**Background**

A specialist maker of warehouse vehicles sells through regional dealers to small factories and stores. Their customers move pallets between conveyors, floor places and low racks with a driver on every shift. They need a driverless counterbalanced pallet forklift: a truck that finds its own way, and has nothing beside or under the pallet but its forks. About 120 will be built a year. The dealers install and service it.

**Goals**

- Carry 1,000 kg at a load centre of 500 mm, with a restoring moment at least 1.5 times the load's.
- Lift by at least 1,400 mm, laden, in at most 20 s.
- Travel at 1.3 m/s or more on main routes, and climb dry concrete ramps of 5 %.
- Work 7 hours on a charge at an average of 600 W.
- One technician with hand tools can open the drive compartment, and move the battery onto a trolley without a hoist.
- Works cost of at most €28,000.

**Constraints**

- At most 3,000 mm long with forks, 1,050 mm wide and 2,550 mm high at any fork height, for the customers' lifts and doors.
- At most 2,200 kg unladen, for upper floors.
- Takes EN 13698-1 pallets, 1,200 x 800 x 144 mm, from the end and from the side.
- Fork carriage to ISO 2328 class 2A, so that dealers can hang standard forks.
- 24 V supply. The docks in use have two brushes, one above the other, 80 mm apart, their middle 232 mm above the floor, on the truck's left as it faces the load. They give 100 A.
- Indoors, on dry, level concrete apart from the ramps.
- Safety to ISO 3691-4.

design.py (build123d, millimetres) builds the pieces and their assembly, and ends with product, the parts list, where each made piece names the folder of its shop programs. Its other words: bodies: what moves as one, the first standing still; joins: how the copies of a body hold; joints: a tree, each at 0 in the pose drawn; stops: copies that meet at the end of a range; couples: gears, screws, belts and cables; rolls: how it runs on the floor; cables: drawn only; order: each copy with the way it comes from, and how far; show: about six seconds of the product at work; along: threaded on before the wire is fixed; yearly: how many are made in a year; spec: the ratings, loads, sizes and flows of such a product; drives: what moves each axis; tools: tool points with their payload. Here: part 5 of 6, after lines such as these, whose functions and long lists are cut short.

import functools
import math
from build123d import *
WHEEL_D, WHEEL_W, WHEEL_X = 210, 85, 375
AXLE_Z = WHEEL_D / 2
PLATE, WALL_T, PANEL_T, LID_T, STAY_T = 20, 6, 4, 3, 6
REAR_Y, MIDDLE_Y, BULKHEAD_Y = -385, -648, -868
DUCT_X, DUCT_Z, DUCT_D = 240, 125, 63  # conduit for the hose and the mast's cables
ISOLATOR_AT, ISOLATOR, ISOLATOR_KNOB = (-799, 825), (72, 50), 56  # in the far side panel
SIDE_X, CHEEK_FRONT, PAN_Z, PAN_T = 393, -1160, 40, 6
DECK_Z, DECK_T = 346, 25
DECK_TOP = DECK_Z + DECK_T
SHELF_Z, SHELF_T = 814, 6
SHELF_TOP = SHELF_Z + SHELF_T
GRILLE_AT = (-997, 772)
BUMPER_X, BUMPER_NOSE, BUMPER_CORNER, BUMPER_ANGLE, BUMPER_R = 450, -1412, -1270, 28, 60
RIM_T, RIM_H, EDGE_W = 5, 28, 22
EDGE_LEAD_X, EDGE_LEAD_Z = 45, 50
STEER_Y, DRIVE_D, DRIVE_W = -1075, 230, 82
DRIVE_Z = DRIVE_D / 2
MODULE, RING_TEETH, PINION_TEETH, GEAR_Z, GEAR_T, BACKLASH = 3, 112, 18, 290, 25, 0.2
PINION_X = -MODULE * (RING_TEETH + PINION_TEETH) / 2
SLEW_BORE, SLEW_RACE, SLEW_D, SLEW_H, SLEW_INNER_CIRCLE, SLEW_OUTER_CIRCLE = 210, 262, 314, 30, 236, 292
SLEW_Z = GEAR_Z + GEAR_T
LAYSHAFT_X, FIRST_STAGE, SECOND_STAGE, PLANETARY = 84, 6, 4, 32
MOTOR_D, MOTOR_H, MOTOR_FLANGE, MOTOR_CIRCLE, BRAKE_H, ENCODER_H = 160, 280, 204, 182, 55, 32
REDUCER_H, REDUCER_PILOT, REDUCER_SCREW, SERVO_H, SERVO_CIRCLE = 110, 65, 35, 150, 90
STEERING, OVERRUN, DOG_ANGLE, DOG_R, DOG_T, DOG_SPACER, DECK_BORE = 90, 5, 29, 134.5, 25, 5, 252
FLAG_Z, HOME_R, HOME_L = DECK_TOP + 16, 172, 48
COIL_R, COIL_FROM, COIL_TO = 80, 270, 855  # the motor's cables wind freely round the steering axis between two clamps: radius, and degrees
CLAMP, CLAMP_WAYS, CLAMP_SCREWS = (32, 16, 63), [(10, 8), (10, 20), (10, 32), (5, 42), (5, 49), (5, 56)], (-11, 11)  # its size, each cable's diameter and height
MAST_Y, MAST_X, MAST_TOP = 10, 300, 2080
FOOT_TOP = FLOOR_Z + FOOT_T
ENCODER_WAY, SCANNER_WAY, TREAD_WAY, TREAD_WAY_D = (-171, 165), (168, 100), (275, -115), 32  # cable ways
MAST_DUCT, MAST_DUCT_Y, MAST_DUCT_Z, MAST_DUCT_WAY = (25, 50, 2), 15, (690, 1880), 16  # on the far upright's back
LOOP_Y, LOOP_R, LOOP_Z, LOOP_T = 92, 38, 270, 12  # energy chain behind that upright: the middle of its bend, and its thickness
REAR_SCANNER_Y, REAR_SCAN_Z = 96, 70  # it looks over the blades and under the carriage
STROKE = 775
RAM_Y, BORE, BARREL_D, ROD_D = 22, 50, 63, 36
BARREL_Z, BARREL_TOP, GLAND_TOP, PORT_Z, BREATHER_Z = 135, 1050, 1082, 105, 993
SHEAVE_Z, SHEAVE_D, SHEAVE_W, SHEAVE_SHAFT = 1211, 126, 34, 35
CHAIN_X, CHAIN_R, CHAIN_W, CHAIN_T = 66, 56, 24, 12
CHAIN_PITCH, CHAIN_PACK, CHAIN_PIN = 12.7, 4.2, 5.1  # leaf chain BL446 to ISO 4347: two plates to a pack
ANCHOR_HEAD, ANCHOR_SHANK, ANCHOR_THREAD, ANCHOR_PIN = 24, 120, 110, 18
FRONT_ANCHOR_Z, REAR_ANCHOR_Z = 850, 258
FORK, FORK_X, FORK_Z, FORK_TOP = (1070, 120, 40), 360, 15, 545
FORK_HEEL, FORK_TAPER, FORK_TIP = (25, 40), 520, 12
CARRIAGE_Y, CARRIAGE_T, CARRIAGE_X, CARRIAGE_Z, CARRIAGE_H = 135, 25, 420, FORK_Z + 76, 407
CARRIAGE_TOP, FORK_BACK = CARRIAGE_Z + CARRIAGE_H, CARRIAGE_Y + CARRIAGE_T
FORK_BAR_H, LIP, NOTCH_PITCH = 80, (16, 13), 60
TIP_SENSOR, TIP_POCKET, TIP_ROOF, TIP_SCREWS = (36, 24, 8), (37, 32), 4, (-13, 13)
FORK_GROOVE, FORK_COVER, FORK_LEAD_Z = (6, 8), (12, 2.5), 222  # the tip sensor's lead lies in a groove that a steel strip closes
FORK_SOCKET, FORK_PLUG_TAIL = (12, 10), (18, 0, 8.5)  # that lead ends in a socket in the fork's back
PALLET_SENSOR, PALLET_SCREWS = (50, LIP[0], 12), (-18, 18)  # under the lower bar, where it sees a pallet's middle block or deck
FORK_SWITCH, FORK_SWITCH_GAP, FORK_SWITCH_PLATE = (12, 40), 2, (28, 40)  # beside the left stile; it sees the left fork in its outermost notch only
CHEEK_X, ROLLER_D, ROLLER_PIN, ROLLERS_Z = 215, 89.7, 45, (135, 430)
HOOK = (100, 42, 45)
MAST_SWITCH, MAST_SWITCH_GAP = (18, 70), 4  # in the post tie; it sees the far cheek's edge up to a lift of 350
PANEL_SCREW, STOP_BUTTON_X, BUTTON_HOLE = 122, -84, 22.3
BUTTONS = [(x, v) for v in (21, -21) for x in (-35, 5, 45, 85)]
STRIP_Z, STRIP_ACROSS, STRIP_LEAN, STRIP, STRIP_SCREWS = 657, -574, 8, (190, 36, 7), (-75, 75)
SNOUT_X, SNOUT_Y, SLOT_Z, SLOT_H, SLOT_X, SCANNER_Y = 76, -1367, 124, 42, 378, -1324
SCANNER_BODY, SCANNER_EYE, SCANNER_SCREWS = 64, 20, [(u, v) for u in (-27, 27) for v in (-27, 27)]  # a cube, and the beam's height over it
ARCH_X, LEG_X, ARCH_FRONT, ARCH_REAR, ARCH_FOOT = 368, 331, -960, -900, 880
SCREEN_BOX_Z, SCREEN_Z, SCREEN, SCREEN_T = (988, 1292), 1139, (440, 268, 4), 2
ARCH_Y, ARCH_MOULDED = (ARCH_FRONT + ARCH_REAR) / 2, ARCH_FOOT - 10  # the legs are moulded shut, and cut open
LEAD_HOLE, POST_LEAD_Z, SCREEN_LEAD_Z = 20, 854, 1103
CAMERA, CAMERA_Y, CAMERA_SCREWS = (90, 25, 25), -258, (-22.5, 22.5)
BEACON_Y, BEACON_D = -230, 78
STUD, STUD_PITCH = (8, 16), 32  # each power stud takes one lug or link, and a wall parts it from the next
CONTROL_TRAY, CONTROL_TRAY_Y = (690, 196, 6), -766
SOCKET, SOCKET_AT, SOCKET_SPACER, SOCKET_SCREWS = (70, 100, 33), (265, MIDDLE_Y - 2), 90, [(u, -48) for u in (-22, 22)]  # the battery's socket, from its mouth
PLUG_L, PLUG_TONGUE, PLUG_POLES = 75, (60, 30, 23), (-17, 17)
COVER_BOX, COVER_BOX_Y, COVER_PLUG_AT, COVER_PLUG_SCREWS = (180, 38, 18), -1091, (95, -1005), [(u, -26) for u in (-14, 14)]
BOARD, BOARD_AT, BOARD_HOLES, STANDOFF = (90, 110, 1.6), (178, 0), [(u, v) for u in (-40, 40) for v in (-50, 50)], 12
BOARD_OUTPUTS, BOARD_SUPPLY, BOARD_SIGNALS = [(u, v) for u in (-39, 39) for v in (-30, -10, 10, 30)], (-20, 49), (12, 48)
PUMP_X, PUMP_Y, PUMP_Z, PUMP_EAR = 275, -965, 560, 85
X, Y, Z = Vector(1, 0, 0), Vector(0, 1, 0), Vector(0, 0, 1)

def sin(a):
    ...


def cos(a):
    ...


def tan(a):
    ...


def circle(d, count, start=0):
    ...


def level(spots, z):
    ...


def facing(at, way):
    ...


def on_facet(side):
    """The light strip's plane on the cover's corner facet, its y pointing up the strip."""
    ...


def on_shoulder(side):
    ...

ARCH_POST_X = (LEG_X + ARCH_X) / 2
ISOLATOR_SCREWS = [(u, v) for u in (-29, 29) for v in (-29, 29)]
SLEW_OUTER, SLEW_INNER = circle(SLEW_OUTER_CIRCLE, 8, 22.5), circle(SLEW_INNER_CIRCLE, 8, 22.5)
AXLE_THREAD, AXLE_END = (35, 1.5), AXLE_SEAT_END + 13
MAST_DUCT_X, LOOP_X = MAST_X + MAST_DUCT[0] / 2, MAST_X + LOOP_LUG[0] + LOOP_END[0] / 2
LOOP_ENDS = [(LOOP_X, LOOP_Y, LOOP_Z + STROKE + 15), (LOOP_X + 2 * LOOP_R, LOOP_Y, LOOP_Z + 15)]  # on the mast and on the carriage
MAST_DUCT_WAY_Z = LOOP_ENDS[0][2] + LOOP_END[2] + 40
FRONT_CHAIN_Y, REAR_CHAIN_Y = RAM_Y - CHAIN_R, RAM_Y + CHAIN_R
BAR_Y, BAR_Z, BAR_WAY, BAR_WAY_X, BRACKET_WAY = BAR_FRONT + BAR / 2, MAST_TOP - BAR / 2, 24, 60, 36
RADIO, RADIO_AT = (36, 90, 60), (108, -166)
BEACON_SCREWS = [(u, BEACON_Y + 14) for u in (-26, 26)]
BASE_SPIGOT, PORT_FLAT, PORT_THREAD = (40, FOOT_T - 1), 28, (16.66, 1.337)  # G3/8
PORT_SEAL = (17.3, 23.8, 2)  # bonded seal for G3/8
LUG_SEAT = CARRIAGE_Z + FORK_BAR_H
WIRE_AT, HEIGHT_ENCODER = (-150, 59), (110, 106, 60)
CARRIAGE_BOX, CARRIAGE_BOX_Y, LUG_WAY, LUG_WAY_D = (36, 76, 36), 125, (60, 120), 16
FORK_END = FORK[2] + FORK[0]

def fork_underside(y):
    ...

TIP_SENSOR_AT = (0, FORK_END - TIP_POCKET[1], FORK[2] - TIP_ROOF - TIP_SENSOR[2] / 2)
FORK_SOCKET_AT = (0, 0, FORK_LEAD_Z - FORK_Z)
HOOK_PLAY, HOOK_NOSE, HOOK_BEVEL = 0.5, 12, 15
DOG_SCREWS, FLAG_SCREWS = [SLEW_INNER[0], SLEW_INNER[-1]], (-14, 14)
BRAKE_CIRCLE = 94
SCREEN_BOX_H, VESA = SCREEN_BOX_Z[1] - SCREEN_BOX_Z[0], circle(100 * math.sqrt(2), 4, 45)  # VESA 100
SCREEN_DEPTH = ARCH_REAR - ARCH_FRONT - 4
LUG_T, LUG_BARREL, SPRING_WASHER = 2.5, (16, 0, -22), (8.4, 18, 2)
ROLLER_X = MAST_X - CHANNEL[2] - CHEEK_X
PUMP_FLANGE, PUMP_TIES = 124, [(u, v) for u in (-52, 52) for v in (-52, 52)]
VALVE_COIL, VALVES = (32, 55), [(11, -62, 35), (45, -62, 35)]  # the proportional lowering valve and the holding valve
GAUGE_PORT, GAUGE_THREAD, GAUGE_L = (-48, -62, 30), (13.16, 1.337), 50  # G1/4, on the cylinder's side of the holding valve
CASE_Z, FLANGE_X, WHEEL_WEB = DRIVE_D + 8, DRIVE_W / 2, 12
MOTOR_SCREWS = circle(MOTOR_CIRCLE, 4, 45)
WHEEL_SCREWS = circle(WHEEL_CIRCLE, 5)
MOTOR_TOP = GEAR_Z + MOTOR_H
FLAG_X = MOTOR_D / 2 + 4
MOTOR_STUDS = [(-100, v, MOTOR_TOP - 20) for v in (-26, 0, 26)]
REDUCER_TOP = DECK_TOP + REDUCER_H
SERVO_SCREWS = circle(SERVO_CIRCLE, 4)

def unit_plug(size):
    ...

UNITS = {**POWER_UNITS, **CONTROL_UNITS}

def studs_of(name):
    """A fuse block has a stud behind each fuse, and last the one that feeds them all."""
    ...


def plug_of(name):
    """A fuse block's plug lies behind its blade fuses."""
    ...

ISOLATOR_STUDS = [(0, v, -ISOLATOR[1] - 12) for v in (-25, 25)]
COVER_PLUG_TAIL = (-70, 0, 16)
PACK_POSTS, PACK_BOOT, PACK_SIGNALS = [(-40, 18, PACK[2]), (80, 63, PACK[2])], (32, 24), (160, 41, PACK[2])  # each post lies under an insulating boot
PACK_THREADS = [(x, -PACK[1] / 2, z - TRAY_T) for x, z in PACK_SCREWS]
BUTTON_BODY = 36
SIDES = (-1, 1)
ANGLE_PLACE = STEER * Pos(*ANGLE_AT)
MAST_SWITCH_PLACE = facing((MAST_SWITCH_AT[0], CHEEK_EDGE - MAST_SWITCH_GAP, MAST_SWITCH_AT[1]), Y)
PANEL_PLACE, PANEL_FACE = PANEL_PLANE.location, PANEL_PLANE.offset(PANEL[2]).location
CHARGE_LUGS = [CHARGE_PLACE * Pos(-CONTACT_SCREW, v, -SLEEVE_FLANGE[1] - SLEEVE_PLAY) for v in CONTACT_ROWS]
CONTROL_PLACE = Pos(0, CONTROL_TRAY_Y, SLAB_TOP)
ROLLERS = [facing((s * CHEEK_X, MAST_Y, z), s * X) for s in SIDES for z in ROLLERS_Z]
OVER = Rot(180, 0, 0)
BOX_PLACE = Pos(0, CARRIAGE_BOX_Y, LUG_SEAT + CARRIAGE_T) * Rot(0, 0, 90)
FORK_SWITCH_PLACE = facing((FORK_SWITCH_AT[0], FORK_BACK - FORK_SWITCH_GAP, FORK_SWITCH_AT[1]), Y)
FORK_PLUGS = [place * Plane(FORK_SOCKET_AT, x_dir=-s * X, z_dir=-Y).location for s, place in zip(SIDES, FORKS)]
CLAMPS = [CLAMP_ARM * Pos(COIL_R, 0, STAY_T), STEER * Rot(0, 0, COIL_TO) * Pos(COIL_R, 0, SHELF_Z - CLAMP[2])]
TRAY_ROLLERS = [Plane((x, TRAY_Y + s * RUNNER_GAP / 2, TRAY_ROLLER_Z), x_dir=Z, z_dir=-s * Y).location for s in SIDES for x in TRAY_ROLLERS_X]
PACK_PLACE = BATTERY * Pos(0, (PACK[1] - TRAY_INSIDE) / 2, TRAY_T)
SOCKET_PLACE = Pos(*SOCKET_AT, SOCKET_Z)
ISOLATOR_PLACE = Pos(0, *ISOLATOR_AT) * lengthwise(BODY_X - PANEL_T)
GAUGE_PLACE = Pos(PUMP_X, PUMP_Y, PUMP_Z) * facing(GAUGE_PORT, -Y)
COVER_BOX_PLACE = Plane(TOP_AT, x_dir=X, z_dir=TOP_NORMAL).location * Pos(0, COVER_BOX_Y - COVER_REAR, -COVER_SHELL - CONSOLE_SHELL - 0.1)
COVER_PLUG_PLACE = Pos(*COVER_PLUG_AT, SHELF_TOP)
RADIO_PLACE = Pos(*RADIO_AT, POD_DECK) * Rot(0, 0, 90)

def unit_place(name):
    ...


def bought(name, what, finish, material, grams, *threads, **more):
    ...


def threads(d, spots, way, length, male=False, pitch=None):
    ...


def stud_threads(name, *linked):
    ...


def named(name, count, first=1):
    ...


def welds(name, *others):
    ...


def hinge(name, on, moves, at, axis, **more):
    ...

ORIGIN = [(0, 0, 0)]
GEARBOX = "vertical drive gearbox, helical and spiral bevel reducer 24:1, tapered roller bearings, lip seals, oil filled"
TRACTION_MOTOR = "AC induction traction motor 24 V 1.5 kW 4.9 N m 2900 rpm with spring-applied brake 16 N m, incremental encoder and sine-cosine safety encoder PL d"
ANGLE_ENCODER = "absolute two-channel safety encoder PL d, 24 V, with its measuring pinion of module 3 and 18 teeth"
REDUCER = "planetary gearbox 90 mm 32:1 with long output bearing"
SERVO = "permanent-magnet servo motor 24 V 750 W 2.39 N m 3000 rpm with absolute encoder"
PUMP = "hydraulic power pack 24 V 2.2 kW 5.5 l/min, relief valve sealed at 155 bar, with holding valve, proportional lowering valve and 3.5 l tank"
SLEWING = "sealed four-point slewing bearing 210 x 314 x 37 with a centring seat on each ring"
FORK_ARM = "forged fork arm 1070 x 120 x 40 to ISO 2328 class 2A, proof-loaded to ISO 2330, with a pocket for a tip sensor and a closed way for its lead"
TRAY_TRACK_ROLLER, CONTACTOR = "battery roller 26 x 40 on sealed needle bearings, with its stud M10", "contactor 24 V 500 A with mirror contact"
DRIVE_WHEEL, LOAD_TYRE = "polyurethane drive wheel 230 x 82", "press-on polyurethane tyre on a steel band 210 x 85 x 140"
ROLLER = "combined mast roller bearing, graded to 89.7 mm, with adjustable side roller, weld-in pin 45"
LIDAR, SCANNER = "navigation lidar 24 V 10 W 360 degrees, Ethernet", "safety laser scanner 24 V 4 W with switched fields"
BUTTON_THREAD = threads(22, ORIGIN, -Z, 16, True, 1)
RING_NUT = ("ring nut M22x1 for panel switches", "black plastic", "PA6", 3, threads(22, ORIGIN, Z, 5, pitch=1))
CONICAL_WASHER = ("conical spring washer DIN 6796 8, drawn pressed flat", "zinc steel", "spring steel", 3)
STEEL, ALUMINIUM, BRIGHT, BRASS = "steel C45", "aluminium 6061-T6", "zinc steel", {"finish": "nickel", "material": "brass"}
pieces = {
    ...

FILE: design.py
    **bought("Post grommet", "cable grommet 20 x 3", "black rubber", "rubber", 2), **bought("Screen grommet", "cable grommet 20 x 17.5", "black rubber", "rubber", 3),
    **bought("Lamp grommet", "cable grommet 12 x 3", "black rubber", "rubber", 1), **bought("Bar grommet", "cable grommet 24 x 4", "black rubber", "rubber", 3),
    **bought("Deck grommet", "cable grommet 60 x 25", "black rubber", "rubber", 12), **bought("Conduit", "rigid cable conduit 63 x 2", "dark grey plastic", "PVC", 270),
    **bought("Bulkhead edge trim", "edge trim for 20 plate, cut to length", "black rubber", "rubber", 20), **bought("Shelf edge trim", "edge trim for 6 plate, cut to length", "black rubber", "rubber", 10),
    **bought("Battery edge trim", "edge trim for 6 plate, cut to length", "black rubber", "rubber", 8),
    **bought("Duct grommet", "cable grommet 16 x 2", "black rubber", "rubber", 1), **bought("Bracket grommet", "cable grommet 36 x 25", "black rubber", "rubber", 7),
    **bought("Lug grommet", "cable grommet 16 x 25", "black rubber", "rubber", 3), **bought("Cable clamp", "stacking cable clamp for 3 x 10 and 3 x 5", "black plastic", "PA6", 30),
    **bought("Energy chain end", "end bracket of a zip energy chain 12 x 28, bend radius 38, 950 long", "black plastic", "PA6", 90),
    **bought("Fork", FORK_ARM, "#2a2a2c paint", "alloy steel 42CrMo4", 52300, threads(3, [(x, *TIP_SENSOR_AT[1:]) for x in TIP_SCREWS], -Y, 8),
             threads(FORK_SOCKET[0], [FORK_SOCKET_AT], Y, FORK_SOCKET[1] + 2, pitch=1)),
    **bought("Fork lead cover", FORK_ARM, "#2a2a2c paint", "steel", 300),
    **bought("Fork plug", "sensor socket M12x1, and angled plug on a coiled lead that stretches from 100 to 400", "black plastic", "brass", 25, threads(FORK_SOCKET[0], ORIGIN, -Z, FORK_SOCKET[1], True, 1)),
    **bought("Fork hook", FORK_ARM, "#2a2a2c paint", "steel", 1250, threads(10, [(0, -LIP[0] / 2 - 1, 0)], Z, HOOK[2] - HOOK_NOSE)),
    **bought("Battery roller stud", TRAY_TRACK_ROLLER, "steel", "steel", 85, threads(10, ORIGIN, -Z, PLATE - 2, True)), **bought("Battery roller", TRAY_TRACK_ROLLER, "steel", "steel", 85),
    **bought("Cable lug", "tubular cable lug 25 mm2 M8, bent 90 degrees", "tin", "copper", 15),
    **bought("Seam strip", "self-adhesive EPDM sponge strip 10 x 6, cut to length", "black rubber", "foam", 3),
    **bought("Arch spacer", "spacer 4.3 x 8, picked from lengths of 10 to 15 to suit the posts", "brass", "brass", 4), **bought("Dog spacer", "spacer 8.4 x 20 x 5", BRIGHT, "steel", 10),
    **bought("Tank clamp", "worm-drive hose clip 110 to 130", "steel", "stainless steel 304", 35, flexible=True),
    **bought("Tread grommet", "cable grommet 32 x 4", "black rubber", "rubber", 3), **bought("Console washer", "large washer ISO 7093 6.4 x 18 x 1.6", "blackened steel", "steel", 3),
    **bought("Wheel bearing outer ring", "ball bearing 6208-2RS C4", "steel", "steel", 240), **bought("Wheel bearing inner ring", "ball bearing 6208-2RS C4", "steel", "steel", 130),
    **bought("Sheave bearing outer ring", "ball bearing 6306-2RS C3", "blackened steel", "steel", 230), **bought("Sheave bearing inner ring", "ball bearing 6306-2RS C3", "steel", "steel", 120),
    **bought("Axle nut", "self-locking shaft nut M35x1.5", "steel", "steel", 90, threads(AXLE_THREAD[0], ORIGIN, Z, 11, pitch=AXLE_THREAD[1])),
    **bought("Sheave circlip", "circlip DIN 472 72", "blackened steel", "spring steel", 18, flexible=True),
    **bought("Terminal spring washer", *CONICAL_WASHER), **bought("Link spring washer", *CONICAL_WASHER), **bought("Mast foot washer", "thick washer DIN 7349 17", BRIGHT, "steel", 48),
    **bought("Pinion key", "parallel key DIN 6885 6x6x20", "steel", "steel", 6), **bought("Board spacer", "spacer 3.2 x 6 x 12", "brass", "brass", 2),
    **bought("Keel screw", "countersunk socket screw DIN 7991, 16 x 140, grade 10.9, thread lock", BRIGHT, "steel", 240, threads(16, [(0, 0, -140)], Z, 44, True)),
    **bought("Socket spacer", "spacer 6.4 x 16 x 90", "aluminium", "aluminium", 40),
    **bought("Gearbox case", GEARBOX, "dark grey paint", "cast iron", 24000, threads(8, level([*SLEW_INNER, *MOTOR_SCREWS], GEAR_Z), -Z, 18)),
    **bought("Gearbox input", GEARBOX, "steel", "steel", 150), **bought("Gearbox layshaft", GEARBOX, "steel", "steel", 2900),
    **bought("Gearbox output", GEARBOX, "steel", "steel", 3600, threads(12, level(WHEEL_SCREWS, FLANGE_X), Z, 14)),
    **bought("Drive wheel hub", DRIVE_WHEEL, "dark grey paint", "cast iron", 5500), **bought("Drive tyre", DRIVE_WHEEL, "#d9772b plastic", "TPU", 1600),
    **bought("Slewing bearing inner ring", SLEWING, "steel", "steel", 4700), **bought("Slewing bearing outer ring", SLEWING, "steel", "steel", 5400, threads(10, level(SLEW_OUTER, SLEW_H), -Z, SLEW_H)),
    **bought("Traction stator", TRACTION_MOTOR, "aluminium", "aluminium", 16000, threads(6, [(FLAG_X, v, FLAG_Z + 42) for v in FLAG_SCREWS], -X, 12)),
    **bought("Traction rotor", TRACTION_MOTOR, "steel", "steel", 8000), **bought("Traction brake", TRACTION_MOTOR, BRIGHT, "steel", 3500, threads(5, level(circle(BRAKE_CIRCLE, 2, COIL_FROM + 90), BRAKE_H), -Z, 12)),
    **bought("Traction encoder", TRACTION_MOTOR, "black plastic", "aluminium", 200), **bought("Speed encoder", TRACTION_MOTOR, "yellow paint", "aluminium", 250),
    **bought("Steering angle encoder", ANGLE_ENCODER, "yellow paint", "aluminium", 400), **bought("Measuring pinion", ANGLE_ENCODER, "steel", "steel", 280),
    **bought("Mast switch", "inductive safety switch M18 PL d, 24 V, two outputs, range 8", "nickel", "brass", 90, threads(MAST_SWITCH[0], ORIGIN, -Z, MAST_SWITCH[1], True, 1)),
    **bought("Mast switch nut", "sensor lock nut M18x1", "nickel", "brass", 8, threads(MAST_SWITCH[0], ORIGIN, Z, 4, pitch=1)),
    **bought("Fork switch", "inductive safety switch M12 PL d, 24 V, two outputs, range 4", "nickel", "brass", 30, threads(FORK_SWITCH[0], ORIGIN, -Z, FORK_SWITCH[1], True, 1)),
    **bought("Fork switch nut", "sensor lock nut M12x1", "nickel", "brass", 4, threads(FORK_SWITCH[0], ORIGIN, Z, 4, pitch=1)),
    **bought("Steering reducer case", REDUCER, "aluminium", "steel", 3600, threads(5, level(SERVO_SCREWS, REDUCER_TOP), -Z, 14)),
    **bought("Steering reducer output", REDUCER, "steel", "steel", 1400, threads(8, [(0, 0, GEAR_Z + 0.5)], Z, 20)), **bought("Steering reducer input", REDUCER, "steel", "steel", 180),
    **bought("Steering stator", SERVO, "black paint", "aluminium", 2000), **bought("Steering rotor", SERVO, "steel", "steel", 1000),
    **bought("Home sensor", "inductive home switch M12, 24 V", "nickel", "brass", 30, threads(12, ORIGIN, -Z, HOME_L, True, 1)),
    **bought("Home sensor nut", "sensor lock nut M12x1", "nickel", "brass", 4, threads(12, ORIGIN, Z, 4, pitch=1)),
    **bought("Rod wiper", "snap-in rod wiper 36 x 44 x 7", "blue plastic", "TPU", 3), **bought("Piston seal", "polyurethane U-seal 50 x 42 x 7", "blue plastic", "TPU", 6),
    **bought("Guide ring", "split PTFE piston guide strip 9.7 x 1.5", "brown plastic", "PTFE", 5, flexible=True),
    **bought("Burst valve", "hose-burst valve G3/8", BRIGHT, "steel", 220, threads(PORT_THREAD[0], ORIGIN, -Z, 12, True, PORT_THREAD[1])),
    **bought("Port seal", "bonded seal G3/8", BRIGHT, "steel", 3),
    **bought("Pressure sensor", "two-channel pressure sensor 250 bar G1/4 with its seal, 24 V", "steel", "stainless steel 304", 80, threads(GAUGE_THREAD[0], ORIGIN, -Z, 12, True, GAUGE_THREAD[1])),
    **bought("Breather", "sintered breather plug M8", "nickel", "brass", 6, threads(8, ORIGIN, -Z, 5, True)),
    **bought("Chain end", "end links of leaf chain BL446, breaking load 44.5 kN", "steel", "steel", 45),
    **bought("Anchor pin", "hardened anchor pin for leaf chain BL446", "steel", "steel", 5), **bought("Split pin", "split pin ISO 1234 1.6 x 10", BRIGHT, "steel", 0.2),
    **bought("Roller pin", ROLLER, "steel", "steel", 1200), **bought("Mast roller", ROLLER, "steel", "steel", 650),
    **bought("Height encoder", "draw-wire encoder 2 m, 24 V, CAN", "#2a2a2c paint", "aluminium", 700),
    **bought("Wire eye", "draw-wire end fitting M6", "steel", "steel", 8, threads(6, ORIGIN, -Z, 10, True)),
    **bought("Pallet sensor", "photoelectric pallet sensor 24 V", "black plastic", "aluminium", 30), **bought("Fork tip sensor", "photoelectric fork tip sensor 24 V with test input", "black plastic", "aluminium", 20),
    **bought("Carriage junction box", "sensor junction box, four ways", "black plastic", "PBT-GF30", 90),
    **bought("Pump manifold", PUMP, "aluminium", "aluminium", 6000, threads(6, level(PUMP_TIES, 70), -Z, 16), threads(GAUGE_THREAD[0], [GAUGE_PORT], Y, 14, pitch=GAUGE_THREAD[1])),
    **bought("Pump motor", PUMP, "black paint", "steel", 11000), **bought("Oil tank", PUMP, "white plastic", "HDPE", 3300),
    **bought("Traction driver", "AC traction motor driver 24 V 200 A with safe torque off, CAN", "black plastic", "aluminium", 1700),
    **bought("Steering driver", "servo driver 24 V 100 A with safe torque off, CAN", "black paint", "aluminium", 700),
    **bought("Pump driver", "DC pump motor driver 24 V 200 A with a current-controlled output for a proportional valve, CAN", "black plastic", "aluminium", 900),
    **bought("Main contactor", CONTACTOR, "dark grey plastic", "PBT-GF30", 650, stud_threads("Main contactor", 0, 1)),
    **bought("Second contactor", CONTACTOR, "dark grey plastic", "PBT-GF30", 650, stud_threads("Second contactor", 0, 1)),
    **bought("Charge contactor", "contactor 24 V 200 A", "dark grey plastic", "PBT-GF30", 500), **bought("Precharge unit", "precharge relay 24 V with a 10 ohm resistor", "aluminium", "aluminium", 130),
    **bought("Battery fuse block", "fuse block with strip fuses 300 A and 125 A, and blade fuses 15 A and 5 A", "black plastic", "PBT-GF30", 450, stud_threads("Battery fuse block", 0)),
    **bought("Load fuse block", "fuse block with strip fuses 80 A, 160 A and 125 A, and a blade fuse 5 A", "black plastic", "PBT-GF30", 600, stud_threads("Load fuse block", 3)),
    **bought("Negative busbar", "busbar 600 A with six studs M8 on an insulating base", "tin", "copper", 550),
    **bought("Battery isolator", "lockable battery isolator 350 A, 600 A peak", "red plastic", "PBT-GF30", 450, threads(5, level(ISOLATOR_SCREWS, 0), -Z, 10)),
    **bought("Navigation controller", "navigation and motion controller 24 V 25 W with Ethernet switch and CAN", "aluminium", "aluminium", 1500),
    **bought("Safety controller", "programmable safety controller PL e, 24 V 6 W, with inputs for scanners, safety edge, encoders and pressure", "yellow plastic", "PA6", 450),
    **bought("Safety relay", "safety relay module 24 V, four two-channel outputs with force-guided contacts", "yellow plastic", "PA6", 300),
    **bought("Converter", "isolated DC converter 24 V to 24 V 240 W with remote on/off", "aluminium", "aluminium", 500),
    **bought("Battery socket", "battery connector 350 A, 500 A peak, with pilot contacts, for a panel", "red plastic", "PC", 300),
    **bought("Battery plug", "battery connector 350 A, 500 A peak, with pilot contacts and handle", "red plastic", "PC", 350), **bought("Radio", "wireless client 24 V 4 W", "light grey plastic", "ABS", 150),
    **bought("Cover plug", "latching plug and socket, 32 poles", "black plastic", "PA6", 120), **bought("Cover junction box", "junction box with spring terminals, 32 poles", "light grey plastic", "ABS", 110),
    **bought("Battery pack", "lithium iron phosphate battery 24 V 200 Ah, 300 A continuous and 600 A peak, with management board, protection and thermistors", "dark grey paint", "steel", 95000,
             threads(8, PACK_THREADS, Y, 14)),
    **bought("Speaker", "voice speaker 80 mm 8 ohm 5 W", "black plastic", "ABS", 150), **bought("Fan", "fan 80 x 80 x 25, 24 V 2 W", "black plastic", "PBT-GF30", 80),
    **bought("Safety edge", "pressure-sensitive safety edge 22 x 28, self-adhesive", "#242426 rubber", "rubber EPDM", 900),
    **bought("Safety scanner", SCANNER, "black plastic", "aluminium", 300), **bought("Scanner window", SCANNER, "#d8202c plastic", "PC", 60),
    **bought("Navigation lidar", LIDAR, "#2a2a2c paint", "aluminium", 900), **bought("Lidar window", LIDAR, "#e2404c plastic", "PC", 10),
    **bought("Obstacle camera", "depth camera 90 x 25 x 25, 24 V 3 W, Ethernet", "black plastic", "aluminium", 80, threads(3, [(0, v, 0) for v in CAMERA_SCREWS], Z, 6)),
    **bought("Beacon", "amber LED beacon 24 V 3 W", "#e8792a plastic", "PC", 200, threads(5, [(u, v - BEACON_Y, 0) for u, v in BEACON_SCREWS], -Z, 10)),
    **bought("Side lamp", "red LED signal lamp 24 V 2 W", "#c8323a plastic", "PC", 90),
    **bought("Light strip", "cyan LED light strip 24 V 3 W with brass inserts", "#35e0f0 plastic", "PC", 70, threads(4, [(0, v, 0) for v in STRIP_SCREWS], Z, 5)),
    **bought("Touchscreen", "panel touchscreen 19 inch 24 V 25 W", "#3a3a3c plastic", "aluminium", 4200, threads(4, level(VESA, -SCREEN_DEPTH), Z, 10)),
    **bought("Emergency stop button", "emergency stop button 22 mm, two contacts", "#e0303a plastic", "PA6", 60, BUTTON_THREAD),
    **bought("Shoulder stop button", "emergency stop button 22 mm, small head, two contacts", "#e02a20 plastic", "PA6", 45, BUTTON_THREAD),
    **bought("Green button", "push button 22 mm, green", "#6cc04a plastic", "PA6", 25, BUTTON_THREAD), **bought("Black button", "push button 22 mm, black", "black plastic", "PA6", 25, BUTTON_THREAD),
    **bought("White button", "push button 22 mm, white", "white plastic", "PA6", 25, BUTTON_THREAD), **bought("Mode selector", "selector switch 22 mm", "black plastic", "PA6", 30, BUTTON_THREAD),
    **bought("Key switch", "key switch 22 mm", "chrome", "zinc", 50, BUTTON_THREAD), **bought("Button nut", *RING_NUT), **bought("Shoulder stop nut", *RING_NUT),
}

STILES = [*named("Carriage stile", 2), *named("Inner stile", 2)]

# The mast has no tilt cylinder: it swings on its trunnions until shims set it upright, and is bolted at its foot
bodies = {
    "chassis": ["Belly plate-1"],
    "steering head": ["Gearbox case-1", "Ring gear-1", "Slewing bearing inner ring-1", *named("Inner ring screw", 6), "Traction stator-1", "Traction brake-1", "Traction encoder-1", "Speed encoder-1",
                      *named("Traction motor screw", 4), "Stop dog-1", *named("Dog spacer", 2), *named("Dog screw", 2), "Home flag-1", *named("Flag screw", 2),
                      "Clamp arm-1", *named("Clamp arm screw", 2), "Cable clamp-1", *named("Cable clamp screw", 2)],
    "drive wheel": ["Gearbox output-1", "Drive wheel hub-1", "Drive tyre-1", *named("Drive wheel screw", 5)],
    "layshaft": ["Gearbox layshaft-1"],
    "traction rotor": ["Traction rotor-1", "Gearbox input-1"],
    "pinion": ["Steering reducer output-1", "Steering pinion-1", "Pinion key-1", "Pinion washer-1", "Pinion screw-1"],
    "steering rotor": ["Steering rotor-1", "Steering reducer input-1"],
    "measuring pinion": ["Measuring pinion-1"],
    **{f"load wheel {k}": [f"Wheel hub-{k}", f"Load tyre-{k}", f"Tyre band-{k}", f"Tyre retainer-{k}", *named("Retainer screw", 6, 6 * k - 5), f"Hub cap-{k}", *named("Hub cap screw", 3, 3 * k - 2), *named("Wheel bearing outer ring", 2, 2 * k - 1)] for k in (1, 2)},
    "ram": ["Piston-1", "Piston seal-1", *named("Guide ring", 2), "Piston rod-1", "Rod O-ring-1", "Piston screw-1", "Crosshead-1", "Sheave shaft-1", *named("Crosshead set screw", 2),
            *named("Sheave bearing inner ring", 2), *named("Shaft washer", 2), *named("Shaft screw", 2)],
    **{f"sheave {k}": [f"Sheave-{k}", f"Sheave bearing outer ring-{k}", f"Sheave circlip-{k}"] for k in (1, 2)},
    "carriage": [*named("Fork bar", 2), *STILES, *named("Carriage cheek", 2), "Chain lug-1", *named("Roller pin", 4), "Wire eye-1", "Pallet sensor-1",
                 *named("Pallet sensor screw", 2), *named("Fork", 2), *named("Fork hook", 4), *named("Fork lock screw", 2), *named("Fork stop", 2), *named("Fork stop screw", 4),
                 *named("Fork lead cover", 2), *named("Fork plug", 2), *named("Fork tip sensor", 2), *named("Tip sensor screw", 4), "Carriage junction box-1", *named("Junction box screw", 2), "Lug grommet-1",
                 "Fork switch plate-1", "Fork switch-1", *named("Fork switch nut", 2),
                 "Energy chain lug-2", "Energy chain end-2", *named("Energy chain screw", 2, 3),
                 *[c for name in ("Chain anchor", "Chain end", "Anchor pin", "Split pin", "Anchor nut", "Anchor lock nut", "Anchor upper nut") for c in named(name, 2, 3)]],
    **{f"roller {k}": [f"Mast roller-{k}"] for k in (1, 2, 3, 4)},
}

# Welds are MIG fillets, sheet is stitched, and the barrel has a V weld through its wall. Cap screws are 12.9, the others 10.9.
# The shells are bonded in a jig with a gap-filling methacrylate, which takes up the scatter of their formed walls.
joins = [
    *welds("Belly plate-1", *named("Side rail", 2), "Rear wall-1", "Middle wall-1", "Bulkhead-1"),
    *[j for k, panel in ((1, "Side panel-1"), (2, "Isolator panel-1")) for j in (
        *welds(f"Side rail-{k}", f"Mast post-{k}", "Rear wall-1", "Bulkhead-1", f"Mudguard-{k}", f"Rail cap-{k}", *named("Battery runner", 2)),
        *welds(f"Mast post-{k}", "Cross plate-1", "Post tie-1", f"Stub axle-{k}"),
        *welds(panel, "Middle wall-1", "Bulkhead-1", f"Side rail-{k}", f"Latch pin-{k}"),
        *welds(f"Deck cheek-{k}", "Bulkhead-1", "Drive deck-1"),
        *welds("Shelf-1", f"Arch post-{k}", f"Panel stay-{k}"),
        *welds("Bumper pan-1", f"Bumper lug-{k}"), *welds(f"Battery tray end-{k}", "Battery tray-1", "Battery tray side-1"),
        *welds(f"Carriage cheek-{k}", *named("Fork bar", 2), "Chain lug-1"),
        *welds(f"Fork bar-{k}", *STILES),
        [f"Tyre band-{k}", f"Wheel hub-{k}", "press"],  # the band is sold 0.1 under its size
        [f"Block dowel-{k}", f"Mast post-{k}", "press"],
        [f"Sheave bearing outer ring-{k}", f"Sheave-{k}", "press"], *[[copy, f"Wheel hub-{k}", "press"] for copy in named("Wheel bearing outer ring", 2, 2 * k - 1)],
        *welds(f"Carriage cheek-{k}", *named("Roller pin", 2, 2 * k - 1)),
        [f"Skirt stay-{k}", "Skirt-1", "glue"], [f"Cover hook-{k}", "Front cover-1", "glue"])],
    *welds("Bulkhead-1", "Drive deck-1", "Shelf-1", "Charging side-1", "Plain side-1"), *welds("Middle wall-1", "Lid bar-1"),
    *welds("Shelf-1", "Charging side-1", "Plain side-1", "Console pillar-1"),
    *[j for k, upright, bracket in ((1, "Left upright-1", "Top bracket-1"), (2, "Right upright-1", "Far top bracket-1")) for j in (
        *welds(upright, "Mast foot-1", "Foot tie-1", "Middle tie-1", f"Trunnion-{k}", bracket), *welds("Top bar-1", bracket))],
    *welds("Right upright-1", "Mast duct-1", "Energy chain lug-1"), *welds("Carriage stile-2", "Energy chain lug-2"), *welds("Carriage stile-1", "Fork switch plate-1"),
    *welds("Mast foot-1", "Foot tie-1", "Scanner bridge-1"), *welds("Middle tie-1", "Anchor plate-1"), *welds("Pod base-1", "Top bar-1", "Camera post-1", *named("Lidar pillar", 4)),

    *welds("Battery tray-1", "Battery tray side-1"), *welds("Chain lug-1", "Fork bar-1"), *welds("Cylinder base-1", "Cylinder barrel-1"), *welds("Bumper pan-1", "Bumper rim-1", "Slot guard-1"),
    ["Traction rotor-1", "Gearbox input-1", "press"],
    ["Steering rotor-1", "Steering reducer input-1", "press"],
    ["Rod wiper-1", "Cylinder gland-1", "snap"], ["Safety edge-1", "Bumper rim-1", "glue"], ["Console-1", "Front cover-1", "glue"],
    *[[copy, side, "press"] for name, side in (("Speaker stud", "Charging side-1"), ("Fan stud", "Plain side-1")) for copy in named(name, 4)],
    ["Oil tank-1", "Pump manifold-1", "press"], ["Tank clamp-1", "Oil tank-1", "clamp"],  # the clip squeezes the tank's neck onto the spigot and its O-ring
    ["Battery plug-1", "Battery socket-1", "press"],  # its sprung contacts hold it
    ["Conduit-1", "Bulkhead-1", "glue"], ["Cover junction box-1", "Console-1", "glue"],
    *[[strip, "Screen panel-1", "glue"] for strip in named("Seam strip", 2)], *[[insert, "Screen arch-1", "press"] for insert in named("Lamp insert", 4)],
    *[["Battery tray-1", roller, "rests"] for roller in named("Battery roller", len(TRAY_ROLLERS))],
]

joints = [
    hinge("steering", "chassis", "steering head", (0, STEER_Y, SLEW_Z + SLEW_H / 2), Z, range=[-STEERING, STEERING]),
    hinge("traction", "steering head", "drive wheel", (0, STEER_Y, DRIVE_Z), X),
    hinge("layshaft", "steering head", "layshaft", (LAYSHAFT_X, STEER_Y, CASE_Z), Z),
    hinge("traction rotor", "steering head", "traction rotor", (0, STEER_Y, GEAR_Z), Z),
    hinge("pinion", "chassis", "pinion", (PINION_X, STEER_Y, DECK_Z), Z),
    hinge("steering rotor", "chassis", "steering rotor", (PINION_X, STEER_Y, REDUCER_TOP), Z),
    hinge("measuring pinion", "chassis", "measuring pinion", (ANGLE_PLACE * Pos(0, 0, DECK_TOP)).position, Z),
    *[hinge(f"load wheel {k}", "chassis", f"load wheel {k}", (s * (WHEEL_X + WHEEL_W / 2), 0, AXLE_Z), X) for k, s in enumerate(SIDES, 1)],
    {"name": "lift", "type": "slide", "on": "chassis", "moves": "carriage", "at": [0, MAST_Y, ROLLERS_Z[0]], "axis": [0, 0, 1], "range": [0, 2 * STROKE]},
    {"name": "ram", "type": "slide", "on": "chassis", "moves": "ram", "at": [0, RAM_Y, BARREL_TOP], "axis": [0, 0, 1], "range": [0, STROKE]},
    *[hinge(f"sheave {k}", "ram", f"sheave {k}", (s * CHAIN_X, RAM_Y, SHEAVE_Z), X) for k, s in enumerate(SIDES, 1)],
    *[hinge(f"roller {k}", "carriage", f"roller {k}", (place * Pos(0, 0, ROLLER_X - 15)).position, X) for k, place in enumerate(ROLLERS, 1)],
]

couples = [
    {"follows": "pinion", "drive": "steering", "ratio": -RING_TEETH / PINION_TEETH, "between": ["Steering pinion-1", "Ring gear-1"]},
    {"follows": "measuring pinion", "drive": "steering", "ratio": -RING_TEETH / PINION_TEETH, "between": ["Measuring pinion-1", "Ring gear-1"]},
    {"follows": "steering rotor", "drive": "pinion", "ratio": PLANETARY, "between": ["Steering reducer input-1", "Steering reducer output-1"], "unit": True},
    {"follows": "layshaft", "drive": "traction", "ratio": SECOND_STAGE, "between": ["Gearbox layshaft-1", "Gearbox output-1"], "unit": True},
    {"follows": "traction rotor", "drive": "layshaft", "ratio": -FIRST_STAGE, "between": ["Gearbox input-1", "Gearbox layshaft-1"], "unit": True},
    {"follows": "lift", "drive": "ram", "ratio": 2, "cable": True},  # through the two leaf chains
]


def over_sheave(x, r):
    return [["ram", [x, RAM_Y - r * cos(a), SHEAVE_Z + r * sin(a)], [0, sin(a), cos(a)]] for a in (0, 45, 90, 135, 180)]


def chain(x):
    """One half of a leaf chain's width: from the mast's anchor, over the sheave, down to the carriage."""
    link = ANCHOR_PIN + 2 * CHAIN_PITCH + CHAIN_T / 2
    return {"d": CHAIN_T, "finish": "steel", "through": [["chassis", [x, FRONT_CHAIN_Y, FRONT_ANCHOR_Z + link], [0, 0, 1]], *over_sheave(x, CHAIN_R),
                                                         ["carriage", [x, REAR_CHAIN_Y, REAR_ANCHOR_Z + link], [0, 0, -1]]]}


def lead(d, *corners, finish="black rubber", bodies=None):
    """A cable along straights, bent at four diameters; bodies names the body of each straight where it isn't the chassis."""
    corners = [Vector(c) for c in corners]
    legs = [b - a for a, b in zip(corners, corners[1:])]
    room = [leg.length / (1 if k in (0, len(legs) - 1) else 2) - 0.5 for k, leg in enumerate(legs)]
    back = [0, *[min(4 * d * tan(a.get_angle(b) / 2), *room[k:k + 2]) for k, (a, b) in enumerate(zip(legs, legs[1:]))], 0]
    through = [[(bodies or {}).get(k, "chassis"), list(at), list(leg.normalized())]
               for k, leg in enumerate(legs) for at in (corners[k] + leg.normalized() * back[k], corners[k + 1] - leg.normalized() * back[k + 1])]
    return {"d": d, "finish": finish, "through": through}


def stud(name, k):
    return unit_place(name) * Pos(studs_of(name)[k]) * Pos(0, 0, STUD[1])


def plug(name, across=0, along=0):
    return unit_place(name) * Pos(plug_of(name)) * Pos(across, along, 10)


def lug(name, k, d, way):
    """The end of a cable that lies flat on a unit, and comes to a stud from that way."""
    return (stud(name, k) * Pos(0, 0, d / 2 + 1 - STUD[1])).position + Vector(way).normalized() * STUD[0] / 2


def plug_side(name, side, length):
    """A cable's end on one side of a unit's plug, and its first corner."""
    at = (plug(name, side * 0.3 * UNITS[name][1][0]) * Pos(0, 0, -5)).position
    return [at, at + X * side * length]


def pole(k, y):
    """A pole of the battery's connector, 0 for minus and 1 for plus, at y from the socket's mouth."""
    return (SOCKET_PLACE * Pos(PLUG_POLES[k], y, 0)).position


def from_pack(k, run, finish):
    """From a post's boot along the pack's top and round into the plug; the bend gives as the plug is pulled."""
    start, end = (PACK_PLACE * Pos(PACK_POSTS[k]) * Pos(PACK_BOOT[0] / 2, 0, PACK_BOOT[1] / 2)).position, pole(k, PLUG_L)
    return lead(16, start, start + X * run, (end.X, start.Y, end.Z), end, finish=finish)


def terminal(spot):
    return CONTROL_PLACE * Pos(*BOARD_AT, CONTROL_TRAY[2] + STANDOFF + BOARD[2]) * Pos(*spot)


def out(place, length):
    """A cable's end on a terminal."""
    return [place.position, (place * Pos(0, 0, length)).position]


def bridge(d, a, b, high, finish="black rubber"):
    """From one terminal to another that faces the same way, as far out as high is from the first."""
    start, top = out(a, high)
    way = (top - start).normalized()
    return lead(d, start, top, b.position + way * (top - b.position).dot(way), b.position, finish=finish)


def forward(place, x, z, y):
    """Up from a terminal in the control bay, and through the bulkhead's slot at x, z as far as y."""
    at = place.position
    return [at, (at.X, at.Y, z), (x, BULKHEAD_Y + 18, z), (x, y, z)]


def down(place, x, z, y, low):
    """On from there down through the shelf, as far as low."""
    return [*forward(place, x, z, y), (x, y, low)]


def to_mast(start, x, y, z, duct_x, duct_z):
    """Down through shelf and deck, to the front of the conduit."""
    return [*down(start, x, z, y, duct_z + 170), (duct_x, y, duct_z + 85), (duct_x, y, duct_z)]


def up_mast(z, u, v, y):
    """Up through the tread plate, past the post's tie and into the mast's duct, at u, v from the middle of the plate's hole."""
    x, at = TREAD_WAY[0] + u, TREAD_WAY[1] + v
    return [(x, at, z), (x, at, 260), (MAST_DUCT_X, y - 86, 380), (MAST_DUCT_X, y - 86, 560), (MAST_DUCT_X, y, 660)]


def on_body(body, d, *corners, **more):
    return lead(d, *corners, bodies=dict.fromkeys(range(len(corners)), body), **more)


def spliced(first, between, last):
    return {**first, "through": [*first["through"], *between, *last["through"]]}


def to_motor(way, start, *rest, **more):
    """From the traction motor through the head's clamp, round the steering axis, and through the shelf's clamp.

    At full lock the coil's radius goes from 80 to 69 or 95; the cables bend, and don't twist."""
    d, z = CLAMP_WAYS[way]
    low, high = [(place * Pos(0, 0, z)).position for place in CLAMPS]
    climb, leave = (high.Z - low.Z) / (COIL_TO - COIL_FROM), Vector(-sin(COIL_TO), cos(COIL_TO))
    turns = [[body, [COIL_R * cos(a), STEER_Y + COIL_R * sin(a), low.Z + climb * (a - COIL_FROM)], list(Vector(-sin(a), cos(a), math.degrees(climb) / COIL_R).normalized())]
             for body, first in (("steering head", COIL_FROM + 45), ("chassis", COIL_TO - 225)) for a in range(first, first + 225, 45)]
    head = on_body("steering head", d, *start, (*start[-1][:2], low.Z), low - X * 68, low + X * CLAMP[1] / 2, **more)
    return spliced(head, turns, lead(d, high - leave * CLAMP[1] / 2, high + leave * 55, *rest))


def loop():
    """The hanging bend of the energy chain; it rises at half the carriage's speed, as the ram does."""
    return [["ram", [LOOP_X + LOOP_R * (1 - cos(a)), LOOP_Y, LOOP_Z - LOOP_R * sin(a)], [sin(a), 0, -cos(a)]] for a in (0, 45, 90, 135, 180)]


def to_fork_tip(side, plug):
    """Inside the fork to its socket, and by a coiled lead to the carriage's box, so that the fork slides to every notch."""
    deep, x, tail = (FORK_GROOVE[1] + FORK_COVER[1]) / 2, side * FORK_X, (plug * Pos(FORK_PLUG_TAIL)).position
    heel, tip = FORK_HEEL[1], TIP_SENSOR_AT[1]
    along = lambda *spots: on_body("carriage", 4, *[(x, FORK_BACK + y, FORK_Z + z) for y, z in spots])
    blade = along((tip, fork_underside(tip) + deep), (FORK_END - FORK_TAPER, deep), (heel, deep))
    coil_end, box = (side * 90, tail.Y, tail.Z), (side * (CARRIAGE_BOX[1] / 2 - 17), CARRIAGE_BOX_Y + 9, tail.Z)
    return [spliced(blade, [], along((deep, heel), (deep, FORK_SOCKET_AT[2] - FORK_SOCKET[0] / 2))),
            on_body("carriage", 4, tail, coil_end, box), on_body("carriage", 12, tail, coil_end)]


def cover_box(x, v, z):
    """From below into the cover's junction box."""
    at = (COVER_BOX_PLACE * Pos(x, v, -COVER_BOX[2])).position
    return [(at.X, at.Y, z), at]


def to_panel(d, u, v):
    tail = (PANEL_FACE * Pos(u, v + 8, -BUTTON_BODY)).position
    return lead(d, tail, *cover_box(u, -10 if v >= 0 else 0, tail.Z))


def to_shoulder(side):
    return lead(5, *out(on_shoulder(side).location * Pos(0, 0, -BUTTON_BODY) * OVER, 25), (side * 250, -1050, 866), *cover_box(side * 84, 13, 866))


def to_strip(side):
    return lead(4, *out(on_facet(side).location * OVER, 50), (side * 280, -1112, 760), (side * 280, -1112, 868), *cover_box(side * 70, 4, 868))


def to_cover_plug(d, start, u, z, high):
    x, y = COVER_PLUG_AT[0] + u, COVER_PLUG_AT[1] + 18
    return lead(d, *forward(start, x, z, -915), (x, y + 20, SHELF_TOP + high), (x, y, SHELF_TOP + high))


def up_post(side, start, x, z, y, *rest):
    """Into the arch's post above the shelf, and up inside it."""
    return [*forward(start, x, z, y), (side * (LEG_X - 40), y, POST_LEAD_Z - 4), (side * POST_RISER_X, y, POST_LEAD_Z - 4), *rest]


RED, ORANGE, POST_RISER_X = "red rubber", "orange rubber", ARCH_POST_X + 3
NAVIGATION, SAFETY, RELAY = [functools.partial(plug, name) for name in ("Navigation controller", "Safety controller", "Safety relay")]
HOLDING_COIL, PRECHARGE_COIL, CHARGE_COIL, LEFT_LAMP, FAN_OUTPUT, RIGHT_STRIP, RIGHT_LAMP, LEFT_STRIP = [terminal(spot) for spot in BOARD_OUTPUTS]
RADIO_PLUG, BOX_PLUG = RADIO_PLACE * Pos(unit_plug(RADIO)) * Pos(0, 0, 10), BOX_PLACE * Pos(unit_plug(CARRIAGE_BOX)) * Pos(0, 0, 10)
PUMP_STUD_Y, PUMP_STUD_Z, HOSE_X, HOSE_Z = PUMP_Y - 106, PUMP_Z + 185, PUMP_X - 20, DUCT_Z - 10
LOWERING_VALVE, HOLDING_VALVE = [Pos(PUMP_X, PUMP_Y, PUMP_Z) * facing(at, -Y) * Pos(0, 0, VALVE_COIL[1]) for at in VALVES]
CHARGE_MINUS, CHARGE_PLUS = [(place * Pos(LUG_BARREL)).position for place in CHARGE_LUGS]
ISOLATOR_IN, ISOLATOR_OUT = [ISOLATOR_PLACE * Pos(at) * OVER for at in ISOLATOR_STUDS]
PILOT_IN, PILOT_OUT = [SOCKET_PLACE * facing((0, y, 0), way) for y, way in ((PLUG_L, Y), (-SOCKET[1], -Y))]
LOOP_IN, LOOP_OUT = [Vector(at) for at in LOOP_ENDS]
COVER_PLUG_END, SPEED_ENCODER_TOP = (COVER_PLUG_PLACE * Pos(COVER_PLUG_TAIL)).position, MOTOR_TOP + BRAKE_H + 2 * ENCODER_H

# Rails
#   24 V power: battery 200 Ah, 300 A continuous and 600 A peak, by 70 mm2 through its plug and the isolator (350 A each) to the battery fuse block.
#     From its 300 A fuse, copper links of 96 mm2 go through the main and the second contactor (500 A each) to the load fuse block.
#     Driving and lifting together at rated power take 218 A; all loads at their peaks take 200 + 80 + 130 = 410 A, for the few seconds that the fuses allow.
#     Every return has a stud of its own on the negative busbar.
#   24 V precharge: 2.4 A by 1 mm2 through the precharge unit, with a 5 A fuse at each end; it fills the drivers' capacitors before the contactors close.
#   24 V charge: 100 A from the side plates, by 25 mm2 through the charge contactor to the 125 A fuse in the battery fuse block.
#   24 V control: 10 A from that block's 15 A fuse through the converter, which the key switch turns on, to both controllers and the output board.
# Loads and inputs
#   Traction motor: traction driver, fed by 35 mm2 from the 160 A fuse; 3 x 25 mm2, 200 A peak. Its encoder: the same driver. Its brake (1.5 A): safety relay.
#   Steering motor: steering driver, fed by 25 mm2 from the 80 A fuse; 3 x 6 mm2 in one sleeve, 80 A peak. Its encoder: the same driver.
#   Pump motor: pump driver, fed by 25 mm2 from the 125 A fuse; 2 x 25 mm2, 130 A peak. Proportional lowering valve (1.2 A): the same driver.
#     Both ways, the forks ramp down to 10 mm/s for the last 30 mm, by the height encoder, and stop within 2 mm. All three drivers: CAN from the controller.
#   Holding valve (by way of the safety relay), precharge relay, charge contactor, fan, lamps and strips: output board, 2 A each.
#   Three stop buttons, safety edge, both scanners, fork tip sensors, fork switch, pressure sensor, mast switch, speed encoder and steering angle encoder: safety controller.
#   Buttons, screen, speaker, battery board (by the plug's pilot contacts), home sensor and height encoder: controller, one cable each.
#   Pallet sensor: controller, by way of the safety controller.
#   Radio: controller, by one hybrid cable up the mast, which goes on from the radio to lidar, camera and beacon.
#   The cover's stops, buttons, key and strips meet in its junction box; one lead, long enough to set the cover down, goes on to the plug on the shelf.
# Stops (ISO 3691-4, PL d)
#   The safety controller sets safe torque off in the traction and steering drivers, and through the relay drops both contactors, the brake and the holding valve.
#   It reads the contactors' mirror contacts before each start. A scanner's stop is ramped by the motor first, so that the wheel keeps its grip.
#   It switches the scanners' fields by its own two encoders, and stops the truck if they differ from the drivers' values.
#   It holds forks-first travel and spot turns to 0.3 m/s, and all travel unless both outputs of the mast switch report the carriage down; a broken lead reads as raised.
#   It bars forks-first travel unless both fork tip sensors answer.
#   The rated load takes 119 bar at rest and 126 to 138 while it rises. After 0.5 s above 145 bar (1060 to 1180 kg) only lowering is allowed.
#   Unless both outputs of the fork switch report the left fork in its outermost notch, that limit is 128 bar (910 to 1020 kg); a broken lead reads as forks set for a pallet's end.
# A signal cable holds all its cores. Ties hold the looms; they aren't drawn
cables = [
    *[chain(s * CHAIN_X + u * CHAIN_T / 2) for s in SIDES for u in SIDES],
    # Wire-braid pressure hose without its end fittings
    lead(14, (HOSE_X, PUMP_Y - 95, PUMP_Z + 10), (HOSE_X, PUMP_Y - 95, HOSE_Z), (HOSE_X - 7, REAR_Y + 70, HOSE_Z), (0, -220, PORT_Z), (0, RAM_Y - PORT_FLAT - PORT_SEAL[2] - 90, PORT_Z)),
    {"d": 1, "finish": "steel", "through": [["chassis", [*WIRE_AT, FOOT_TOP + HEIGHT_ENCODER[2] + 8], [0, 0, 1]], ["carriage", [*WIRE_AT, LUG_SEAT - 12], [0, 0, 1]]]},  # draw wire
    # Battery
    from_pack(0, 80, "black rubber"), from_pack(1, 50, RED),
    lead(5, *out(PACK_PLACE * Pos(PACK_SIGNALS) * Pos(0, 0, PACK_BOOT[1]), 10), *out(PILOT_IN, 36)[::-1]),
    lead(16, pole(1, -SOCKET[1]), pole(1, ISOLATOR_AT[0] - SOCKET_AT[1]), ISOLATOR_IN.position, finish=RED),
    lead(16, *out(ISOLATOR_OUT, 30), (220, -832, 864), (169, -866, 870), (125, -953, 817), lug("Battery fuse block", 2, 16, Z), finish=RED),
    lead(16, pole(0, -SOCKET[1]), pole(0, -SOCKET[1] - 44), (240, -804, 903), (-129, -823, 903), (-195, -923, 847), lug("Negative busbar", 0, 16, Z)),
    # Drivers' feeds and returns
    bridge(12, stud("Load fuse block", 1), stud("Traction driver", 3), 52, RED),
    lead(12, *out(stud("Negative busbar", 1), 37), (-217, -966, 630), lug("Traction driver", 4, 12, -Z)),
    lead(10, lug("Load fuse block", 0, 10, -X - Z), (-205, -950, 565), lug("Steering driver", 1, 10, X + Z), finish=RED),
    bridge(10, stud("Negative busbar", 3), stud("Steering driver", 0), 51),
    lead(10, lug("Load fuse block", 2, 10, X), (-70, -950, 605), (-30, -937, 590), (64, -940, 555), lug("Pump driver", 1, 10, Z), finish=RED),
    lead(10, lug("Negative busbar", 5, 10, X), (-20, -920, 548), (12, -940, 534), lug("Pump driver", 0, 10, -X)),
    bridge(4, plug("Battery fuse block", -6), plug("Precharge unit", 8), 13, RED), bridge(4, plug("Load fuse block"), plug("Precharge unit", -8), 13, RED),
    # Charging
    lead(10, CHARGE_PLUS, CHARGE_PLUS + X * 20, (-294, -958, 395), (-220, -955, 430), (-160, -950, 484), lug("Charge contactor", 0, 10, -X), finish=RED),
    lead(10, lug("Charge contactor", 1, 10, X), (131, -950, 484), (148, -935, 590), (125, -950, 640), lug("Battery fuse block", 1, 10, -Z), finish=RED),
    lead(10, CHARGE_MINUS, CHARGE_MINUS + X * 23, (-281, -945, 400), (-131, -920, 488), lug("Negative busbar", 2, 10, -Z)),
    # Motors
    lead(10, lug("Pump driver", 3, 10, Z), (128, -940, 565), (190, -1010, 660), (236, PUMP_STUD_Y + 6, PUMP_STUD_Z), (PUMP_X - 19, PUMP_STUD_Y + 6, PUMP_STUD_Z), finish=RED),
    lead(10, lug("Pump driver", 2, 10, Z), (96, -940, 575), (165, -1020, 670), (228, PUMP_STUD_Y - 42, PUMP_STUD_Z), (PUMP_X + 14, PUMP_STUD_Y - 42, PUMP_STUD_Z), (PUMP_X + 14, PUMP_STUD_Y, PUMP_STUD_Z)),
    lead(5, *out(plug("Pump driver", 20), 10), (160, -1010, 558), (193, -1077, 580), *out(LOWERING_VALVE, 20)[::-1]),
    *[to_motor(way, [(x, STEER_Y + v, z + 16)], (at.X, -1057, SHELF_Z - CLAMP[2] + CLAMP_WAYS[way][1]), at - Y * 30, at, finish=ORANGE)
      for way, (x, v, z) in enumerate(MOTOR_STUDS) for at in [stud("Traction driver", 2 - way).position]],
    to_motor(3, [(-60, STEER_Y + 25, MOTOR_TOP + 30), (-78, STEER_Y + 32, MOTOR_TOP + 30)], (-100, -966, 793), *down(RELAY(-9, -4), -127, 861, -943, 793)[::-1]),
    to_motor(4, [(-29, STEER_Y, MOTOR_TOP + BRAKE_H + 18), (-50, STEER_Y, MOTOR_TOP + BRAKE_H + 18)], (-258, -1057, 800), (-291, -1030, 747), *out(plug("Traction driver", -15), 11)[::-1]),
    *[lead(d, *out(plug("Steering driver", u), 95), (plug("Steering driver", u).position.X, STEER_Y + 36, z), (PINION_X + v, STEER_Y, z), (PINION_X + v, STEER_Y, REDUCER_TOP + SERVO_H + 20))
      for d, u, v, z in ((10, 18, -14, 695), (6, 4, 14, 712))],
    # Control supply
    lead(6, *down(plug("Converter", 17), 100, 861, -940, 806), *out(plug("Battery fuse block", 6), 41)[::-1], finish=RED),
    lead(6, *down(plug("Converter", 10, 4), -108, 872, -919, 791), (-80, -912, 720), (-80, -918, 600), lug("Negative busbar", 4, 6, Z)),
    bridge(6, plug("Converter", 2, 4), terminal(BOARD_SUPPLY), 19), bridge(6, plug("Converter", -8, 4), SAFETY(22, 4), 99),
    bridge(6, plug("Converter", -16), NAVIGATION(56), 54), bridge(5, SAFETY(-22, 4), NAVIGATION(49), 16), bridge(7, NAVIGATION(42), terminal(BOARD_SIGNALS), 87),
    # Safety circuit
    bridge(6, SAFETY(15, 4), RELAY(-9, 4), 60),
    lead(5, *down(RELAY(3, -4), 92, 843, -933, 788), (69.5, -922, 774), (69.5, -921, 720), *plug_side("Main contactor", 1, 17)[::-1]),
    lead(5, *down(RELAY(-3, -4), -120, 872, -917, 795), (-80, -931, 738), (-80, -930, 696), *plug_side("Second contactor", -1, 18)[::-1]),
    lead(5, *down(SAFETY(-22, -4), -215, 844, -943, 790), (-232, -990, 700), *out(plug("Traction driver", 15), 15)[::-1]),
    lead(5, *down(SAFETY(-15, -4), -143, 843, -917, 760), (-195, -993, 640), (-221, -993, 490), *out(plug("Steering driver", 28), 18)[::-1]),
    to_motor(5, [(0, STEER_Y, SPEED_ENCODER_TOP), (0, STEER_Y, SPEED_ENCODER_TOP + 32), (-20, STEER_Y - 25, SPEED_ENCODER_TOP + 32)], (-94, -963, 795),
             *down(SAFETY(-8, -4), -114, 843, -948, 812)[::-1]),
    lead(5, *down(SAFETY(-1, -4), -102, 843, -949, 759), (-165, -997, 620), (-170, -1005, 520), *out(ANGLE_PLACE * Pos(0, 0, DECK_TOP + ENCODER_H + 10), 40)[::-1]),
    lead(5, *to_mast(SAFETY(-15, 4), 185, -917, 853, 226, 148), (238, REAR_Y + 40, 125), (TREAD_WAY[0] - 6, TREAD_WAY[1] + 7, 135), (TREAD_WAY[0] - 6, TREAD_WAY[1] + 7, 240),
         *out(MAST_SWITCH_PLACE * Pos(0, 0, -MAST_SWITCH[1]) * OVER, 17)[::-1]),
    # The bumper's two leads go over the deck weight and down inside the nose
    lead(5, *down(SAFETY(6, -4), 113, 866, -953, 776), (137, -1075, 604), (109, -1190, 560), (0, -1262, 484), (0, -1277, 66), (0, SCANNER_Y + SCANNER_BODY / 2, 66)),
    lead(5, *down(SAFETY(13, -4), 106, 849, -962, 780), (148, -1075, 605), (122, -1195, 560), (EDGE_LEAD_X, -1241, 495), (EDGE_LEAD_X, -1308, EDGE_LEAD_Z),
         (EDGE_LEAD_X, BUMPER_NOSE - RIM_T / 2, EDGE_LEAD_Z)),
    lead(5, *to_mast(SAFETY(-8, 4), 192, -938, 848, 226, 120), (226, REAR_Y + 40, 120), (SCANNER_WAY[0], -240, 135), (SCANNER_WAY[0], -150, SCANNER_WAY[1]), (SCANNER_WAY[0], REAR_SCANNER_Y, SCANNER_WAY[1]),
         (SCANNER_BODY / 2, REAR_SCANNER_Y, SCANNER_WAY[1])),
    lead(4, *down(SAFETY(7, 4), 134, 866, -958, 700), (205, -1072, 626), *out(GAUGE_PLACE * Pos(0, 0, GAUGE_L), 23)[::-1]),
    spliced(lead(7, *to_mast(SAFETY(0, 4), 205, -917, 879, 252, 140), (254, REAR_Y + 40, 140), *up_mast(140, 4, 7, 12), (MAST_DUCT_X, 12, MAST_DUCT_WAY_Z), (LOOP_X, LOOP_Y, MAST_DUCT_WAY_Z), LOOP_IN),
            loop(), on_body("carriage", 7, LOOP_OUT, LOOP_OUT + Z * 65, (340, 122, 345), (295, 122, 330), (255, 147, 315), (205, 147, 300), *out(BOX_PLUG, 45)[::-1])),
    {"d": LOOP_T, "finish": "black plastic", "through": [["chassis", list(LOOP_IN), [0, 0, -1]], *loop(), ["carriage", list(LOOP_OUT), [0, 0, 1]]]},
    *[cable for s, place in zip(SIDES, FORK_PLUGS) for cable in to_fork_tip(s, place)],
    on_body("carriage", 4, *out(FORK_SWITCH_PLACE * Pos(0, 0, -FORK_SWITCH[1]) * OVER, 17), (-290, 101, 330), (-255, 147, 330), (-205, 147, 330), (-75, 118, FORK_LEAD_Z),
            (17 - CARRIAGE_BOX[1] / 2, 118, FORK_LEAD_Z)),
    on_body("carriage", 4, (CARRIAGE_BOX[1] / 2 - 17, LUG_WAY[1], FORK_LEAD_Z), (*LUG_WAY, FORK_LEAD_Z), (*LUG_WAY, CARRIAGE_Z - 6), (LUG_WAY[0], FORK_BACK - 8, CARRIAGE_Z - 6), (PALLET_SENSOR[0] / 2, FORK_BACK - 8, CARRIAGE_Z - 6)),
    # Cover
    *[to_panel(4, *spot) for spot in BUTTONS], to_panel(5, STOP_BUTTON_X, 0), *[to(s) for to in (to_shoulder, to_strip) for s in SIDES],
    lead(10, *cover_box(-55, 12, COVER_PLUG_END.Z)[::-1], (-325, -1070, COVER_PLUG_END.Z), (-325, COVER_PLUG_END.Y, COVER_PLUG_END.Z), COVER_PLUG_END),
    to_cover_plug(6, SAFETY(21, -4), -16, 843, 26), to_cover_plug(7, NAVIGATION(21), -8, 850, 26), to_cover_plug(4, plug("Converter", 5, -4), -1, 861, 24),
    to_cover_plug(4, LEFT_STRIP, 5, 872, 20), to_cover_plug(4, RIGHT_STRIP, 11, 886, 20),
    # Controller
    lead(5, *down(NAVIGATION(-7), -204, 839, -945, 791), (-210, -988, 690), *out(plug("Traction driver", 30), 15)[::-1]),
    bridge(5, plug("Traction driver", -30), plug("Steering driver", -28), 16),
    lead(5, *plug_side("Steering driver", 1, 20), (-159, -968, 473), (-20, -962, 462), *plug_side("Pump driver", -1, 25)[::-1]),
    lead(7, *up_post(-1, NAVIGATION(0), -167, 855, ARCH_Y - 2, (-POST_RISER_X, ARCH_Y - 2, SCREEN_LEAD_Z + 5), (10 - SCREEN[0] / 2, ARCH_Y, SCREEN_LEAD_Z))),
    lead(4, *forward(NAVIGATION(-14), -218, 840, -920), (-232, -925, 800), (-340, -960, 790), (-340, *GRILLE_AT), (34 - SIDE_X, *GRILLE_AT)),
    lead(5, *out(PILOT_OUT, 19), (249, -762, 836), (100, -710, 830), (-104, -710, 816), *out(NAVIGATION(35), 12)[::-1]),
    lead(4, *down(NAVIGATION(28), 199, 838, -916, DECK_Z - 25), (215, STEER_Y, DECK_Z - 25), (HOME_R, STEER_Y, DECK_Z - 25), (HOME_R, STEER_Y, FLAG_Z - 2 - HOME_L)),
    lead(5, *to_mast(NAVIGATION(-44), 178, -922, 856, 224, 135), (224, REAR_Y + 60, 135), (ENCODER_WAY[0], -150, ENCODER_WAY[1]), (ENCODER_WAY[0], MAST_Y - 10, ENCODER_WAY[1]),
         (ENCODER_WAY[0], MAST_Y - 10, FOOT_TOP + HEIGHT_ENCODER[2] + 10)),
    lead(10, *to_mast(NAVIGATION(-57), 177, -930, 880, 238, 140), (240, REAR_Y + 40, 140), *up_mast(140, -4, -4, 0), (MAST_DUCT_X, 0, MAST_DUCT_Z[1] + 10), (340, -30, 1930), (340, BAR_Y, 1990), (340, BAR_Y, BAR_Z + 8),
         (BAR_WAY_X, BAR_Y, BAR_Z - 10), (BAR_WAY_X, BAR_Y, 2156), *out(RADIO_PLUG, 42)[::-1]),
